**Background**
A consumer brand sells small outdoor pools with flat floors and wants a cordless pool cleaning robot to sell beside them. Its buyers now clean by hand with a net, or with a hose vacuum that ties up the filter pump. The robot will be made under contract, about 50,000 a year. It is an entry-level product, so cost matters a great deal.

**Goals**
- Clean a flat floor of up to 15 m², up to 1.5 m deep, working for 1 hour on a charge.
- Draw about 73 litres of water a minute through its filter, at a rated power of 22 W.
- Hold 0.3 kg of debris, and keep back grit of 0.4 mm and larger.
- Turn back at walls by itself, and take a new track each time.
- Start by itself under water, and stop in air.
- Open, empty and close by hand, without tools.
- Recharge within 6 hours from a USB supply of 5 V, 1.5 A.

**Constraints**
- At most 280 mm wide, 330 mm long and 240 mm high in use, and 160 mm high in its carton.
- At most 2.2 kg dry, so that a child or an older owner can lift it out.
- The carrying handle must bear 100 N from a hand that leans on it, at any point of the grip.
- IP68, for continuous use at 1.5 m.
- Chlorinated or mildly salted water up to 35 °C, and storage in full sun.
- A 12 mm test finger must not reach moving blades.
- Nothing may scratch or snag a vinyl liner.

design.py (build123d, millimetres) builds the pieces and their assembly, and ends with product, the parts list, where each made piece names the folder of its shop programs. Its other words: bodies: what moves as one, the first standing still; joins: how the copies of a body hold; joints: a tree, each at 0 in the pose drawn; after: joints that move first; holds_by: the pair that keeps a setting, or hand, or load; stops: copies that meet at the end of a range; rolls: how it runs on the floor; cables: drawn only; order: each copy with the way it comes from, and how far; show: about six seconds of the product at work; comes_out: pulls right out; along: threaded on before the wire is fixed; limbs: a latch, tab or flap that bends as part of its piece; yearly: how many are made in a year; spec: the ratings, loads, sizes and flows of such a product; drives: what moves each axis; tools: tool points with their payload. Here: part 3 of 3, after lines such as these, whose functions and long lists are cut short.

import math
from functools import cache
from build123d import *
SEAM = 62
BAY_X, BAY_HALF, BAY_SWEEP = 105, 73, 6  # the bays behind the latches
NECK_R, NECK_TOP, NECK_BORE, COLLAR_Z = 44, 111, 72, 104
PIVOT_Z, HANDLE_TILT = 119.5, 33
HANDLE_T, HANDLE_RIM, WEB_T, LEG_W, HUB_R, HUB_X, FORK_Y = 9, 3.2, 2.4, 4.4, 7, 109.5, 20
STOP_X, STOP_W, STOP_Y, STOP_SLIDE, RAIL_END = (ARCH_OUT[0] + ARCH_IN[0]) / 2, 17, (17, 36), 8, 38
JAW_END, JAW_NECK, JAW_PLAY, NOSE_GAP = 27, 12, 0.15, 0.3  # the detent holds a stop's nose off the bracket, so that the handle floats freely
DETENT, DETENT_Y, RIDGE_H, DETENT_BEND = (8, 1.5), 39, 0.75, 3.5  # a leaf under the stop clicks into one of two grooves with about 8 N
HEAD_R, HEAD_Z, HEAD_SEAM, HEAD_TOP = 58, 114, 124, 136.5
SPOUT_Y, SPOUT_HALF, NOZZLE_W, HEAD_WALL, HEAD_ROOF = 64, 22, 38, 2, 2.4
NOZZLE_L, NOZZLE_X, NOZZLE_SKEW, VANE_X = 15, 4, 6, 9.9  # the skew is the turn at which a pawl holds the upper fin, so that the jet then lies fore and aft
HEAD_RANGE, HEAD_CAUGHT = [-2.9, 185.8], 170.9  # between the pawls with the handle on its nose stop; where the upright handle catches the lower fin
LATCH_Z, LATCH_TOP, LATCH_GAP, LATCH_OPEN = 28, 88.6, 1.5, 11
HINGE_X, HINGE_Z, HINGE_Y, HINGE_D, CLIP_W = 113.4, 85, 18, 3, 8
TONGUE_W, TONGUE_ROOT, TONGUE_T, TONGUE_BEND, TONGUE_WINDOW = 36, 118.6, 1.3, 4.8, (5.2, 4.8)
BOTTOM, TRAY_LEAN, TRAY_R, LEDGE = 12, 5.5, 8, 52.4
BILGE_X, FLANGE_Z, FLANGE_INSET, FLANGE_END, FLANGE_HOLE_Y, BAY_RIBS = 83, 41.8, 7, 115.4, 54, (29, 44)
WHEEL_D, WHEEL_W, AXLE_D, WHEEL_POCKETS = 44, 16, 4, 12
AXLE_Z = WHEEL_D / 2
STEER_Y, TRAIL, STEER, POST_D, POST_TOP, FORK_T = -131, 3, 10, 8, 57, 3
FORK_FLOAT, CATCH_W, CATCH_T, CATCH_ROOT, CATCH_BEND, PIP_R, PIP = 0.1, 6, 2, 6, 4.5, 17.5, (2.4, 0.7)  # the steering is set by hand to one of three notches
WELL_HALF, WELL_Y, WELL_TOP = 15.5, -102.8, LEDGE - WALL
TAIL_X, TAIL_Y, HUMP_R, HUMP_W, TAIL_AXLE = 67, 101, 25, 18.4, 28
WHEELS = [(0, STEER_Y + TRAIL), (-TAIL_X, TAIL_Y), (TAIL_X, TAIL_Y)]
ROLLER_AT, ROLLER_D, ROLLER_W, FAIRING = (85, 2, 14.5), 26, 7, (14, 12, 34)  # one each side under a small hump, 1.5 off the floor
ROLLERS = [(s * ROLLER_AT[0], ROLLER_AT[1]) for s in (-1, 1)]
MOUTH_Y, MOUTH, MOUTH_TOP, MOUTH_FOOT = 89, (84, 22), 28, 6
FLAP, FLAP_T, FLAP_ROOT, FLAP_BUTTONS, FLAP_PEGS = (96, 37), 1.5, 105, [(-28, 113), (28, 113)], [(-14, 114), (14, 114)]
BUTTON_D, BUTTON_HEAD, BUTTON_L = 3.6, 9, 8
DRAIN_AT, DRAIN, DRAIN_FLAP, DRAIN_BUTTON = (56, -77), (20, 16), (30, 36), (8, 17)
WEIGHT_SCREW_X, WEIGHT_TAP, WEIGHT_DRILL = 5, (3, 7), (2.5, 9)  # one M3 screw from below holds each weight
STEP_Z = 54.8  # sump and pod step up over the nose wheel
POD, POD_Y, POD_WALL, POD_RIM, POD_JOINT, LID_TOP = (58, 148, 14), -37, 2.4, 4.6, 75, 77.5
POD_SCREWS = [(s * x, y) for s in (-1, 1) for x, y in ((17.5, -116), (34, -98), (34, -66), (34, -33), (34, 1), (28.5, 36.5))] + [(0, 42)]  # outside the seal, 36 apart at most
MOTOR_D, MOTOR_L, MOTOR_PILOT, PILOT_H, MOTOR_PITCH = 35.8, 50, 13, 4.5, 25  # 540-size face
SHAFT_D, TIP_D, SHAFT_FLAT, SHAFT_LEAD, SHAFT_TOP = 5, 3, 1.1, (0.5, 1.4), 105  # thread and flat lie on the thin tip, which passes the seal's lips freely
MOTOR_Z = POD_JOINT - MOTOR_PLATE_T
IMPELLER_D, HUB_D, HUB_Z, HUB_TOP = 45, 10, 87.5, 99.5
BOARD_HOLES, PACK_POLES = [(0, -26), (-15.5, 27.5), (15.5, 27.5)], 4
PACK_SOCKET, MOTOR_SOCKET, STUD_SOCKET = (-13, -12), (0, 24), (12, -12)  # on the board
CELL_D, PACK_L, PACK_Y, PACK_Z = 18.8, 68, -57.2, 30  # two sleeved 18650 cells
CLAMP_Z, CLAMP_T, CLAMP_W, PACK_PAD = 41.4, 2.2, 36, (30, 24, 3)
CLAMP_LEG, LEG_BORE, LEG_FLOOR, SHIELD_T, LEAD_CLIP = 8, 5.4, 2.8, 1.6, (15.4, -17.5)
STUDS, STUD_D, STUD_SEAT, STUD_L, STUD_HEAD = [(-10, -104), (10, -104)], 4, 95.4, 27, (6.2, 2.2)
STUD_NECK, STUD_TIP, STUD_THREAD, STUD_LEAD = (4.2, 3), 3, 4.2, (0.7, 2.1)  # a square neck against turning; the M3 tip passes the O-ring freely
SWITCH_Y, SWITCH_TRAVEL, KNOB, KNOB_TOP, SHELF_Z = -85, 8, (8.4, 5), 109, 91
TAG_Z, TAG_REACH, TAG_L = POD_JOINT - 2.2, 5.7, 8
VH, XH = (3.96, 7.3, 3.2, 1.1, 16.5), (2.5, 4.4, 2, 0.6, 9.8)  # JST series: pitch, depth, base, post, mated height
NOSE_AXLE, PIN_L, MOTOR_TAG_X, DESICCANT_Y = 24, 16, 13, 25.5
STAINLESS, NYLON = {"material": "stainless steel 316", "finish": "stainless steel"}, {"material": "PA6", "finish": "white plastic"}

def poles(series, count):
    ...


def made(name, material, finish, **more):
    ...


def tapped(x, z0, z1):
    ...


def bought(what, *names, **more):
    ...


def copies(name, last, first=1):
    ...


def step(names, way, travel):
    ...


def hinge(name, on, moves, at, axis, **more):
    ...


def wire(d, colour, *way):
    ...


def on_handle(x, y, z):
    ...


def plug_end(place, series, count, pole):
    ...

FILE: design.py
def pack_lead(pole):
    """From the pack round a loop to its plug: slack to plug it in while the pack lies beside the upturned lid."""
    end, start, z = plug_end(PACK_SOCKET, VH, PACK_POLES, pole), CELL_D / 2 + 1.5 - poles(VH, PACK_POLES)[pole][0] / 2, CLAMP_Z + CLAMP_T + 2.4
    exit_y, turn_y = PACK_Y - PACK_L / 2 + 3, end[1] + 13
    return [((start, exit_y, PACK_Z + CELL_D / 2 - 1), UP), ((start, exit_y + 8, z), AFT), ((start, turn_y, z), AFT),
            (((start + end[0]) / 2, turn_y + (start - end[0]) / 2, z), LEFT), ((end[0], turn_y, z), FORE), ((end[0], end[1] + 7, z), FORE), (end, UP)]


def motor_lead(pole, side):
    """From its plug over the battery clamp, down through a clip, and under the can to its tag."""
    end, (x, y), low = plug_end(MOTOR_SOCKET, VH, 2, pole), LEAD_CLIP, MOTOR_Z - MOTOR_L - 2.5
    return [(end, DOWN), ((side * 5, end[1] + 7, CLAMP_Z + 5), (side * 0.6, 1, 0)), ((side * 12.5, y - 6, CLAMP_Z + 8), (side * 0.6, 1, 0)), ((side * x, y, CLAMP_Z + CLAMP_T), DOWN),
            ((side * x, y, low + 6), DOWN), ((side * (x - 1), y + 6, low), (-side * 0.2, 1, 0)), ((side * MOTOR_TAG_X, -2, low), AFT)]


def stud_lead(pole):
    """From a stud's tag round the clamp's front leg to its plug."""
    (x, y), end = STUDS[pole], plug_end(STUD_SOCKET, XH, 2, pole)
    past = [((x + 5, y + 4.5, STEP_Z + 5), RIGHT), ((4, y + 7, STEP_Z + 5), (1, 0.8, 0))] if x < 0 else [((x + 1.5, y + 11, STEP_Z + 4.8), (0.2, 1.2, -0.5))]
    return [((x, y + TAG_REACH, TAG_Z - TAG_L), DOWN), *past, ((end[0], y + 22, STEP_Z - 1.8), AFT), (end, UP)]


GREY, LIGHT_GREY, BLUE, WHITE = "#6d727a plastic", "#7b8088 plastic", "#12b4ee plastic", "#ecebe6 plastic"
UP, DOWN, LEFT, RIGHT, FORE, AFT = (0, 0, 1), (0, 0, -1), (-1, 0, 0), (1, 0, 0), (0, -1, 0), (0, 1, 0)
FACE = (0, -math.sin(math.radians(HANDLE_TILT)), math.cos(math.radians(HANDLE_TILT)))  # the handle's upper side
BACK, GRIPWARD = tuple(-v for v in FACE), (0, FACE[2], -FACE[1])
UPRIGHT, MOTOR_NAME = 90 - HANDLE_TILT, "brushed DC motor RS-545, 7.4 V 20 W 3600 rpm, 5 mm stainless shaft, stepped to an M3 tip with a flat"
SIDES = [(1, -1, "left"), (2, 1, "right")]
OPEN = {"left latch": LATCH_OPEN, "right latch": LATCH_OPEN}

product = {
    "name": "Cordless pool cleaning robot",
    "yearly": 50000,
    "pieces": {
        **made("Tray", "ASA", WHITE), **made("Nose shoe", "ASA", WHITE),
        **made("Fork", "acetal (POM)", GREY), **made("Wheel", "PP", GREY), **made("Roller", "PP", GREY),
        **made("Inlet flap", "rubber EPDM", "black rubber"), **made("Drain flap", "rubber EPDM", "black rubber"),
        **made("Nose pad", "rubber EPDM", "black rubber"), **made("Drain screen", "fabric", "light grey fabric"),
        **made("Scraper", "TPE", WHITE),
        **made("Nose weight", "mild steel S235", "black paint", threads=[tapped(WEIGHT_SCREW_X, 0, WEIGHT_TAP[1])]),
        **made("Tail weight", "mild steel S235", "black paint", threads=[tapped(0, 0, WEIGHT_TAP[1])]),
        **made("Filter frame", "PP", WHITE), **made("Filter mesh", "fabric", "#a9a9b0 fabric"),
        **made("Cover", "ASA", LIGHT_GREY), **made("Latch", "ASA", BLUE),
        **made("Handle", "ASA", GREY), **made("Grip cap", "ASA", GREY), **made("Float", "foam", "white foam"),
        **made("Handle stop", "ASA", GREY), **made("Pawl pin", "acetal (POM)", GREY),
        **made("Head body", "ASA", GREY), **made("Head cap", "ASA", GREY), **made("Left trim", "ASA", BLUE), **made("Right trim", "ASA", BLUE),
        **made("Slip ring", "acetal (POM)", "black plastic"), **made("Retainer", "acetal (POM)", "black plastic"),
        **made("Pod tub", "PC-ABS", GREY), **made("Pod lid", "PC-ABS", GREY), **made("Pod seal", "silicone", "#c8502d rubber"),
        **made("Impeller", "PP-GF30", "black plastic"), **made("Battery clamp", "PC-ABS", GREY), **made("Battery pad", "foam", "black foam"),
        **made("Motor plate", "aluminium 5052-H32", "aluminium"),
        **made("Board", "FR4", "green plastic"), **made("Control plate", "ASA", LIGHT_GREY), **made("Slider", "ASA", BLUE),
        **made("Slider pad", "foam", "black foam"), **made("Light pipe", "PC", "clear"),
        "Contact stud": {"folder": "contact_stud", "material": "stainless steel 316", "finish": "stainless steel",
                         "threads": [{"male": True, "d": STUD_TIP, "pitch": 0.5, "from": [0, 0, STUD_THREAD - STUD_L], "to": [0, 0, -STUD_L]}]},
        **bought("TAPPING 2.9x9.5", "Shoe screw", "Fork screw", "Pawl screw", "Head screw", "Retainer screw", "Pod screw", "Motor plate screw", **STAINLESS),
        **bought("TAPPING 2.9x19", "Mount screw", **STAINLESS),
        **bought("TAPPING 2.2x6.5", "Grip screw", "Plate screw", **STAINLESS), **bought("TAPPING 2.2x9.5", "Board screw", **STAINLESS),
        **bought("ISO7045 M3x6", "Motor screw", **STAINLESS), **bought("ISO7045 M3x8", "Weight screw", **STAINLESS),
        **bought("large washer ISO 7093 M3, 3.2 x 9 x 0.8", "Pawl washer", "Impeller washer", **STAINLESS),
        **bought("ISO4032 M3", "Stud nut", **STAINLESS), **bought("DIN137 M3", "Stud washer", **STAINLESS), **bought("ISO10511 M3", "Impeller nut", **STAINLESS),
        **bought("PTFE flat washer 70 x 80 x 0.5", "Thrust washer", material="PTFE", finish="white plastic"),
        **bought("large washer 3.2 x 12 x 0.8", "Fork washer", **STAINLESS),
        **bought(f"ISO2338 {AXLE_D}x{TAIL_AXLE}", "Tail axle", **STAINLESS), **bought(f"ISO2338 {HINGE_D}x{PIN_L}", "Roller pin", **STAINLESS),
        **bought(f"hinge pin {AXLE_D} x {NOSE_AXLE}, one end knurled", "Nose axle", **STAINLESS),
        **bought(f"hinge pin {HINGE_D} x {PIN_L}, one end knurled", "Latch pin", **STAINLESS),
        **bought(f"barbed push rivet for a 3.5 hole, {BUTTON_L} long, head {BUTTON_HEAD}", "Flap button", **NYLON),
        **bought("ORING 4x1.5", "O-ring", material="rubber EPDM"), **bought("MAGNET 6x3", "Magnet"),
        **bought("rotary shaft seal 5 x 12 x 6, two lips with grease between, ribbed rubber case, stainless spring", "Shaft seal", material="rubber NBR", finish="black rubber"),
        **bought(MOTOR_NAME, "Motor", finish="zinc steel", grams=160,
                 threads=[tapped(x, 0, -6) for x in (-MOTOR_PITCH / 2, MOTOR_PITCH / 2)]),
        **bought(MOTOR_NAME, "Motor shaft", grams=11, **STAINLESS,
                 threads=[{"male": True, "d": TIP_D, "pitch": 0.5, "from": [0, 0, HUB_TOP - MOTOR_Z - 1], "to": [0, 0, SHAFT_TOP - MOTOR_Z]}]),
        **bought("lithium-ion battery pack 2 x 18650, 7.4 V 3000 mAh, with protection board, centre tap and thermistor", "Battery", finish="#2b62c4 plastic", grams=100),
        **bought("silica gel desiccant sachet 3 g", "Desiccant", finish="#d9c9a0 plastic", grams=3),
        **bought("ring terminal M3, bent 90 degrees", "Ring tag", material="brass C260", finish="tin"),
        **bought("JST VH header B4P-VH, 10 A", "Pack socket", **NYLON), **bought("JST VH plug VHR-4N, 10 A", "Pack plug", **NYLON),
        **bought("JST VH header B2P-VH, 10 A", "Motor socket", **NYLON), **bought("JST VH plug VHR-2N, 10 A", "Motor plug", **NYLON),
        **bought("JST XH header B2B-XH-A, 3 A", "Stud socket", **NYLON), **bought("JST XH plug XHP-2, 3 A", "Stud plug", **NYLON),
    },
    "bodies": {
        "tray": ["Tray-1"],
        "fork": ["Fork-1", "Fork washer-1", "Fork screw-1", "Nose axle-1"],
        "nose wheel": ["Wheel-1"], "left wheel": ["Wheel-2"], "right wheel": ["Wheel-3"], "left roller": ["Roller-1"], "right roller": ["Roller-2"],
        "filter": ["Filter frame-1", "Filter mesh-1"],
        "cover": ["Cover-1", *copies("Latch pin", 4), "Slip ring-1", "Pod tub-1", "Pod seal-1", "Pod lid-1", *copies("Pod screw", len(POD_SCREWS)), *copies("Mount screw", 4),
                  "Motor-1", "Motor plate-1", *copies("Motor screw", 2), "Shaft seal-1", "Battery-1", "Battery pad-1", "Battery clamp-1",
                  *copies("Motor plate screw", 4), "Desiccant-1", "Board-1", *copies("Board screw", 3), "Pack socket-1", "Pack plug-1", "Motor socket-1",
                  "Motor plug-1", "Stud socket-1", "Stud plug-1", "Control plate-1", "Plate screw-1", "Light pipe-1", *copies("O-ring", 3),
                  *copies("Contact stud", 2), *copies("Ring tag", 2), *copies("Stud washer", 2), *copies("Stud nut", 2)],
        "left latch": ["Latch-1"], "right latch": ["Latch-2"],
        "handle": ["Handle-1", "Float-1", "Grip cap-1", *[c for name in ("Grip screw", "Pawl pin", "Pawl washer", "Pawl screw") for c in copies(name, 2)]],
        **{f"{side} stop": [f"Handle stop-{k}"] for k, s, side in SIDES},
        "head": ["Head body-1", "Head cap-1", "Left trim-1", "Right trim-1", *copies("Head screw", 4), "Thrust washer-1", "Retainer-1", *copies("Retainer screw", 3)],
        "impeller": ["Motor shaft-1", "Impeller washer-1", "Impeller-1", "Impeller nut-1"],
        "slider": ["Slider-1", "Magnet-1", "Slider pad-1"],
    },
    "joins": [
        ["Nose axle-1", "Fork-1", "press"],
        *[[c, "Tray-1", "snap"] for c in (*copies("Tail axle", 2), *copies("Roller pin", 2), "Scraper-1")],
        *[[c, "Tray-1", "press"] for c in copies("Flap button", 6)],
        *[[c, "Tray-1", "glue"] for c in copies("Drain screen", 2)],
        *[[f"Nose pad-{k}", f"Nose weight-{k}", "glue"] for k in (1, 2)],
        *[[f"Latch-{k}", c, "snap"] for k in (1, 2) for c in (f"Latch pin-{k}", f"Latch pin-{k + 2}")],
        *[[c, "Handle-1", "snap"] for c in copies("Handle stop", 2)],
        ["Filter mesh-1", "Filter frame-1", "overmould"],
        *[[c, "Cover-1", "press"] for c in copies("Latch pin", 4)],
        *[[c, "Head cap-1", "glue"] for c in ("Left trim-1", "Right trim-1")],
        ["Shaft seal-1", "Pod lid-1", "press"], ["Desiccant-1", "Motor plate-1", "glue"],
        ["Battery pad-1", "Battery clamp-1", "glue"], ["Battery-1", "Battery pad-1", "glue"],
        ["Magnet-1", "Slider-1", "glue"], ["Slider pad-1", "Slider-1", "glue"],
        *[[f"{name} socket-1", "Board-1", "solder"] for name in ("Pack", "Motor", "Stud")],
        # The plugs are held by their own catches and contacts
        *[[f"{name} plug-1", f"{name} socket-1", "press"] for name in ("Pack", "Motor", "Stud")],
    ],
    "joints": [
        hinge("steering", "tray", "fork", (0, STEER_Y, LEDGE), UP, range=[-STEER, STEER], holds_by=["Fork-1", "Tray-1"], after={"steering catch": CATCH_BEND}),
        hinge("nose wheel", "fork", "nose wheel", (*WHEELS[0], AXLE_Z), RIGHT),
        hinge("left wheel", "tray", "left wheel", (*WHEELS[1], AXLE_Z), RIGHT),
        hinge("right wheel", "tray", "right wheel", (*WHEELS[2], AXLE_Z), RIGHT),
        *[hinge(f"{side} roller", "tray", f"{side} roller", (*ROLLERS[k - 1], ROLLER_AT[2]), RIGHT) for k, s, side in SIDES],
        {"name": "cover", "type": "slide", "on": "tray", "moves": "cover", "at": (0, 0, SEAM), "axis": UP, "range": [0, 190], "comes_out": True, "holds_by": "hand", "after": OPEN},
        {"name": "filter", "type": "slide", "on": "tray", "moves": "filter", "at": (0, 0, LEDGE), "axis": UP, "range": [0, 90], "comes_out": True, "holds_by": "hand", "after": {**OPEN, "cover": 190}},
        # Shut, a latch clicks over the tray's teeth; opened and let go, it rests against their outer ends with its hooks clear of the flange
        hinge("left latch", "cover", "left latch", (-HINGE_X, 0, HINGE_Z), AFT, range=[0, LATCH_OPEN], holds_by="hand", after={"left tongue": TONGUE_BEND}),
        hinge("right latch", "cover", "right latch", (HINGE_X, 0, HINGE_Z), FORE, range=[0, LATCH_OPEN], holds_by="hand", after={"right tongue": TONGUE_BEND}),
        hinge("handle", "cover", "handle", (0, 0, PIVOT_Z), RIGHT, range=[0, 2 * UPRIGHT], holds_by="load"),
        *[{"name": f"{side} stop", "type": "slide", "on": "handle", "moves": f"{side} stop", "at": on_handle(s * STOP_X, JAW_END, 0), "axis": GRIPWARD,
           "range": [-NOSE_GAP, STOP_SLIDE], "holds_by": [f"Handle stop-{k}", "Handle-1"], "after": {"handle": UPRIGHT, f"{side} detent": DETENT_BEND}} for k, s, side in SIDES],
        hinge("head", "cover", "head", (0, 0, NECK_TOP), DOWN, range=HEAD_RANGE, holds_by="load", after={"handle": 2 * UPRIGHT}),
        hinge("impeller", "cover", "impeller", (0, 0, POD_JOINT), DOWN),
        {"name": "switch", "type": "slide", "on": "cover", "moves": "slider", "at": (0, SWITCH_Y, SHELF_Z), "axis": FORE, "range": [0, SWITCH_TRAVEL], "holds_by": ["Slider pad-1", "Pod lid-1"]},
    ],
    "stops": [
        *[{"joint": "steering", "at": s * STEER, "between": ["Fork-1", "Tray-1"]} for s in (-1, 1)],
        *[{"joint": "handle", "at": at, "between": ["Handle stop-2", "Cover-1"]} for at in (0, 2 * UPRIGHT)],
        {"joint": "head", "at": HEAD_RANGE[0], "between": ["Head body-1", "Pawl pin-2"]}, {"joint": "head", "at": HEAD_RANGE[1], "between": ["Head cap-1", "Pawl pin-1"]},
        *[{"joint": "switch", "at": at, "between": ["Slider-1", "Control plate-1"]} for at in (0, SWITCH_TRAVEL)],
        *[{"joint": f"{side} latch", "at": at, "between": [f"Latch-{k}", "Cover-1"]} for k, s, side in SIDES for at in (0, LATCH_OPEN)],
        *[{"joint": f"{side} stop", "at": at, "between": [f"Handle stop-{k}", other]} for k, s, side in SIDES for at, other in ((-NOSE_GAP, "Cover-1"), (STOP_SLIDE, "Handle-1"))],
    ],
    "limbs": [
        {"name": "inlet flap", "of": "Inlet flap-1", "box": [[-FLAP[0], 0, -1], [FLAP[0], FLAP_ROOT, 3]], "at": [0, FLAP_ROOT, MOUTH_TOP + FLAP_T / 2], "axis": LEFT, "range": [0, 60]},
        *[{"name": f"{side} drain", "of": f"Drain flap-{k}", "box": [[-DRAIN_FLAP[0], -DRAIN_FLAP[1], -1], [DRAIN_FLAP[0], DRAIN[1] / 2 + 2, 3]],
           "at": [s * DRAIN_AT[0], DRAIN_AT[1] + DRAIN[1] / 2 + 2, BOTTOM - FLAP_T / 2], "axis": RIGHT, "range": [0, 20]} for k, s, side in SIDES],
        *[{"name": f"{side} tongue", "of": f"Latch-{k}", "box": [[BAY_X, -TONGUE_W / 2 - 1, FLANGE_Z - 2], [TONGUE_ROOT, TONGUE_W / 2 + 1, FLANGE_Z + 0.5]],
           "at": [s * TONGUE_ROOT, 0, FLANGE_Z - TONGUE_T / 2], "axis": (0, -s, 0), "range": [0, TONGUE_BEND]} for k, s, side in SIDES],
        *[{"name": f"{side} detent", "of": f"Handle stop-{k}", "box": [[-DETENT[0], JAW_END + 0.5, -HANDLE_T / 2], [DETENT[0], DETENT_Y + 3, 0]],
           "at": on_handle(s * STOP_X, JAW_END + 0.5, -(WEB_T + DETENT[1]) / 2 - JAW_PLAY), "axis": LEFT, "range": [0, DETENT_BEND]} for k, s, side in SIDES],
        {"name": "steering catch", "of": "Fork-1", "box": [[-CATCH_W / 2 - 0.3, CATCH_ROOT + 1, WELL_TOP - FORK_T - 1], [CATCH_W / 2 + 0.3, PIP_R + 5, WELL_TOP + 1]],
         "at": [0, STEER_Y + CATCH_ROOT + 1, WELL_TOP - FORK_T + CATCH_T / 2], "axis": LEFT, "range": [0, CATCH_BEND]},
    ],
    "rolls": {"along": FORE, "wheels": [["nose wheel", "Wheel-1"], ["left wheel", "Wheel-2"], ["right wheel", "Wheel-3"]]},
    # The one motor; the wheels are free, and the jet does the pushing and turns the head
    "drives": [{"joint": "impeller", "by": ["Motor-1", "Motor shaft-1"], "rated": 0.034, "peak": 0.11, "speed": 21600, "brake": False}],
    "tools": [{"on": "Tray-1", "at": (0, MOUTH_Y, MOUTH_FOOT), "payload_kg": 0.3}],
    # Rails: pack, 7.4 V 2.8 A (8.4 A stalled; U1 ramps the start and stops on a jam), by the red and black wires to socket BT1, through fuse F1; U2 gives 3.3 V 20 mA to controller U1 and
    #        Hall switch U4 (40 uA in all when off); charge input, 5 V 1.5 A from the studs by the thin pair to J3, through fuse F2 and Q2 to charger U3, which by itself holds
    #        current, 4.2 V a cell (over the blue centre tap) and temperature; U1 can shut Q2, and the pack's own protection board stands behind both.
    # Pump motor: switched by Q1 over shunt R1, with freewheel diode D1, by the pair from J2. No brake and no encoder.
    # Sensors: pack thermistor by the white wire to BT1; water between the studs, read by U1 on J3; the slider's magnet over U4: without it Q5 holds Q1 off, whatever U1 does.
    "cables": [
        *[wire(d, colour, *pack_lead(pole)) for pole, (d, colour) in enumerate(((1.2, "white"), (1.2, "blue"), (1.6, "black"), (1.6, "red")))],
        *[wire(1.6, colour, *motor_lead(pole, s)) for pole, s, colour in ((0, -1, "black"), (1, 1, "red"))],
        *[wire(1.1, colour, *stud_lead(pole)) for pole, colour in enumerate(("black", "red"))],
    ],
    "order": [
        {"group": "nose wheel", "steps": [{"put": ["Fork-1"]}, step("Wheel-1", DOWN, 50), step("Nose axle-1", RIGHT, 30)]},
        {"group": "left wheel", "steps": [{"put": ["Wheel-2"]}, step("Tail axle-1", LEFT, 30)]},
        {"group": "right wheel", "steps": [{"put": ["Wheel-3"]}, step("Tail axle-2", RIGHT, 30)]},
        *[{"group": f"{side} roller", "steps": [{"put": [f"Roller-{k}"]}, step(f"Roller pin-{k}", RIGHT, 20)]} for k, s, side in SIDES],
        {"group": "filter", "steps": [{"put": ["Filter frame-1"]}, step("Filter mesh-1", DOWN, 30)]},
        {"group": "slider", "steps": [{"put": ["Slider-1"]}, step("Magnet-1", DOWN, 10), step("Slider pad-1", DOWN, 10)]},
        {"group": "board", "steps": [{"put": ["Board-1"]}, step(["Pack socket-1", "Motor socket-1", "Stud socket-1"], DOWN, 10)]},
        {"group": "motor", "steps": [{"put": ["Motor-1", "Motor shaft-1"]}, step("Motor plate-1", UP, 35), step(copies("Motor screw", 2), UP, 35)]},
        {"group": "clamp", "steps": [{"put": ["Battery clamp-1"]}, step("Battery pad-1", DOWN, 25)]},

        # All electrics are built and plugged on the upturned lid; the pack is plugged in, then laid on its pad, and no wire crosses the pod's seal
        {"group": "lid", "steps": [
            {"put": ["Pod lid-1"]}, step("Shaft seal-1", UP, 15), step("@motor", DOWN, 40), step(copies("Motor plate screw", 4), DOWN, 65),
            step(copies("O-ring", 3), UP, 15), step("Light pipe-1", UP, 20), step("@slider", UP, 15),
            step("Control plate-1", UP, 35), step("Plate screw-1", UP, 35), step(copies("Contact stud", 2), UP, 35), step(copies("Ring tag", 2), DOWN, 10),
            step(copies("Stud washer", 2), DOWN, 15), step(copies("Stud nut", 2), DOWN, 15), step("Desiccant-1", DOWN, 55), step("@board", DOWN, 55),
            step(["Motor plug-1", "Stud plug-1"], DOWN, 15), step("@clamp", DOWN, 55), step(copies("Board screw", 3), DOWN, 60), step("Pack plug-1", DOWN, 35), step("Battery-1", DOWN, 25)]},
        {"group": "pod", "steps": [
            {"put": ["Pod tub-1"]}, step("Pod seal-1", UP, 10), step("@lid", UP, 60), step(copies("Pod screw", len(POD_SCREWS)), UP, 15),
            step("Impeller washer-1", UP, 20), step("Impeller-1", UP, 20), step("Impeller nut-1", UP, 10)]},
        {"group": "handle", "steps": [
            {"put": ["Handle-1"]}, step("Float-1", BACK, 15), step("Grip cap-1", BACK, 15), step(copies("Grip screw", 2), BACK, 15),
            {"put": copies("Handle stop", 2), "path": [[-22 * v for v in GRIPWARD], [15 * v for v in FACE]]}]},
        {"group": "retainer", "steps": [{"put": ["Retainer-1"]}, step("Thrust washer-1", UP, 5)]},
        {"group": "head", "steps": [
            {"put": ["Head cap-1"]}, step(["Left trim-1", "Right trim-1"], UP, 10), step("Head body-1", DOWN, 20), step(copies("Head screw", 4), DOWN, 25)]},
        {"group": "cover", "steps": [
            {"put": ["Cover-1"]}, step("Slip ring-1", UP, 15), step(copies("Latch pin", 2), FORE, 70), step(copies("Latch pin", 4, 3), AFT, 70),
            step("@handle", UP, 30),
            {"put": ["Pawl pin-1"], "path": [[30, 0, 0], [0, 0, 30]]}, {"put": ["Pawl pin-2"], "path": [[-30, 0, 0], [0, 0, 30]]},
            step("Pawl washer-1", LEFT, 15), step("Pawl washer-2", RIGHT, 15), step("Pawl screw-1", LEFT, 20), step("Pawl screw-2", RIGHT, 20),
            {"put": ["@head"], "path": [[0, 0, 11.4], [0, -130, 0]]}, step("@retainer", DOWN, 50),
            step(copies("Retainer screw", 3), DOWN, 55), step("@pod", DOWN, 55), step(copies("Mount screw", 4), DOWN, 70)]},
        {"put": ["Tray-1"]},
        step(["@nose wheel", "@left wheel", "@right wheel", "@left roller", "@right roller"], DOWN, 60), step("Fork washer-1", UP, 15), step("Fork screw-1", UP, 20),
        step("Nose shoe-1", DOWN, 35), step(copies("Shoe screw", 2), DOWN, 40),
        step(copies("Drain flap", 2), DOWN, 15), step(copies("Flap button", 6, 3), DOWN, 20), step(copies("Drain screen", 2), UP, 55),
        step("Inlet flap-1", UP, 40), step(copies("Flap button", 2), UP, 45), step("Scraper-1", UP, 65),
        step([*copies("Nose weight", 2), "Tail weight-1"], UP, 55), step(copies("Weight screw", 3), DOWN, 30), step(copies("Nose pad", 2), UP, 20),
        step("@filter", UP, 30), step("@cover", UP, 70), step("Latch-1", LEFT, 25), step("Latch-2", RIGHT, 25),
    ],
    "show": [
        {"move": {"steering catch": CATCH_BEND}, "seconds": 0.1},
        {"move": {"steering": STEER}, "seconds": 0.2},
        {"move": {"steering catch": 0, "impeller": 360, "inlet flap": 45, "head": HEAD_RANGE[1] - 180}, "seconds": 0.3},
        {"move": {"impeller": 2160, "roll": 220}, "seconds": 1.3, "steady": True},
        {"move": {"impeller": 2520, "handle": UPRIGHT}, "seconds": 0.5},
        {"move": {"impeller": 3240, "head": HEAD_CAUGHT}, "seconds": 0.8},
        {"move": {"impeller": 3960, "handle": 2 * UPRIGHT, "roll": 190}, "seconds": 0.5},
        {"move": {"impeller": 4320, "head": HEAD_RANGE[1], "roll": 160}, "seconds": 0.2, "steady": True},
        {"move": {"impeller": 5400, "roll": 0}, "seconds": 1, "steady": True},
        {"move": {"switch": SWITCH_TRAVEL, "inlet flap": 0, "handle": UPRIGHT, "left tongue": TONGUE_BEND, "right tongue": TONGUE_BEND}, "seconds": 0.4},
        {"move": OPEN, "seconds": 0.3},
        {"move": {"cover": 190, "filter": 90}, "seconds": 1.2},
    ],
    "spec": {
        "grams": 2000, "size": [250, 295, None], "volts": 7.4, "watts": 22, "ip": 68, "run_hours": 1,
        "loads": [{"on": "Handle-1", "newtons": 100, "way": DOWN}],  # a hand that leans on it
        "flows": [{"of": "water", "bar": 0.04, "in": (0, MOUTH_Y, MOUTH_FOOT + 3), "out": (NOZZLE_X + VANE_X / 2, SPOUT_Y - 2, HEAD_SEAM), "open": {"inlet flap": 60}, "bore": 10}],
    },
}
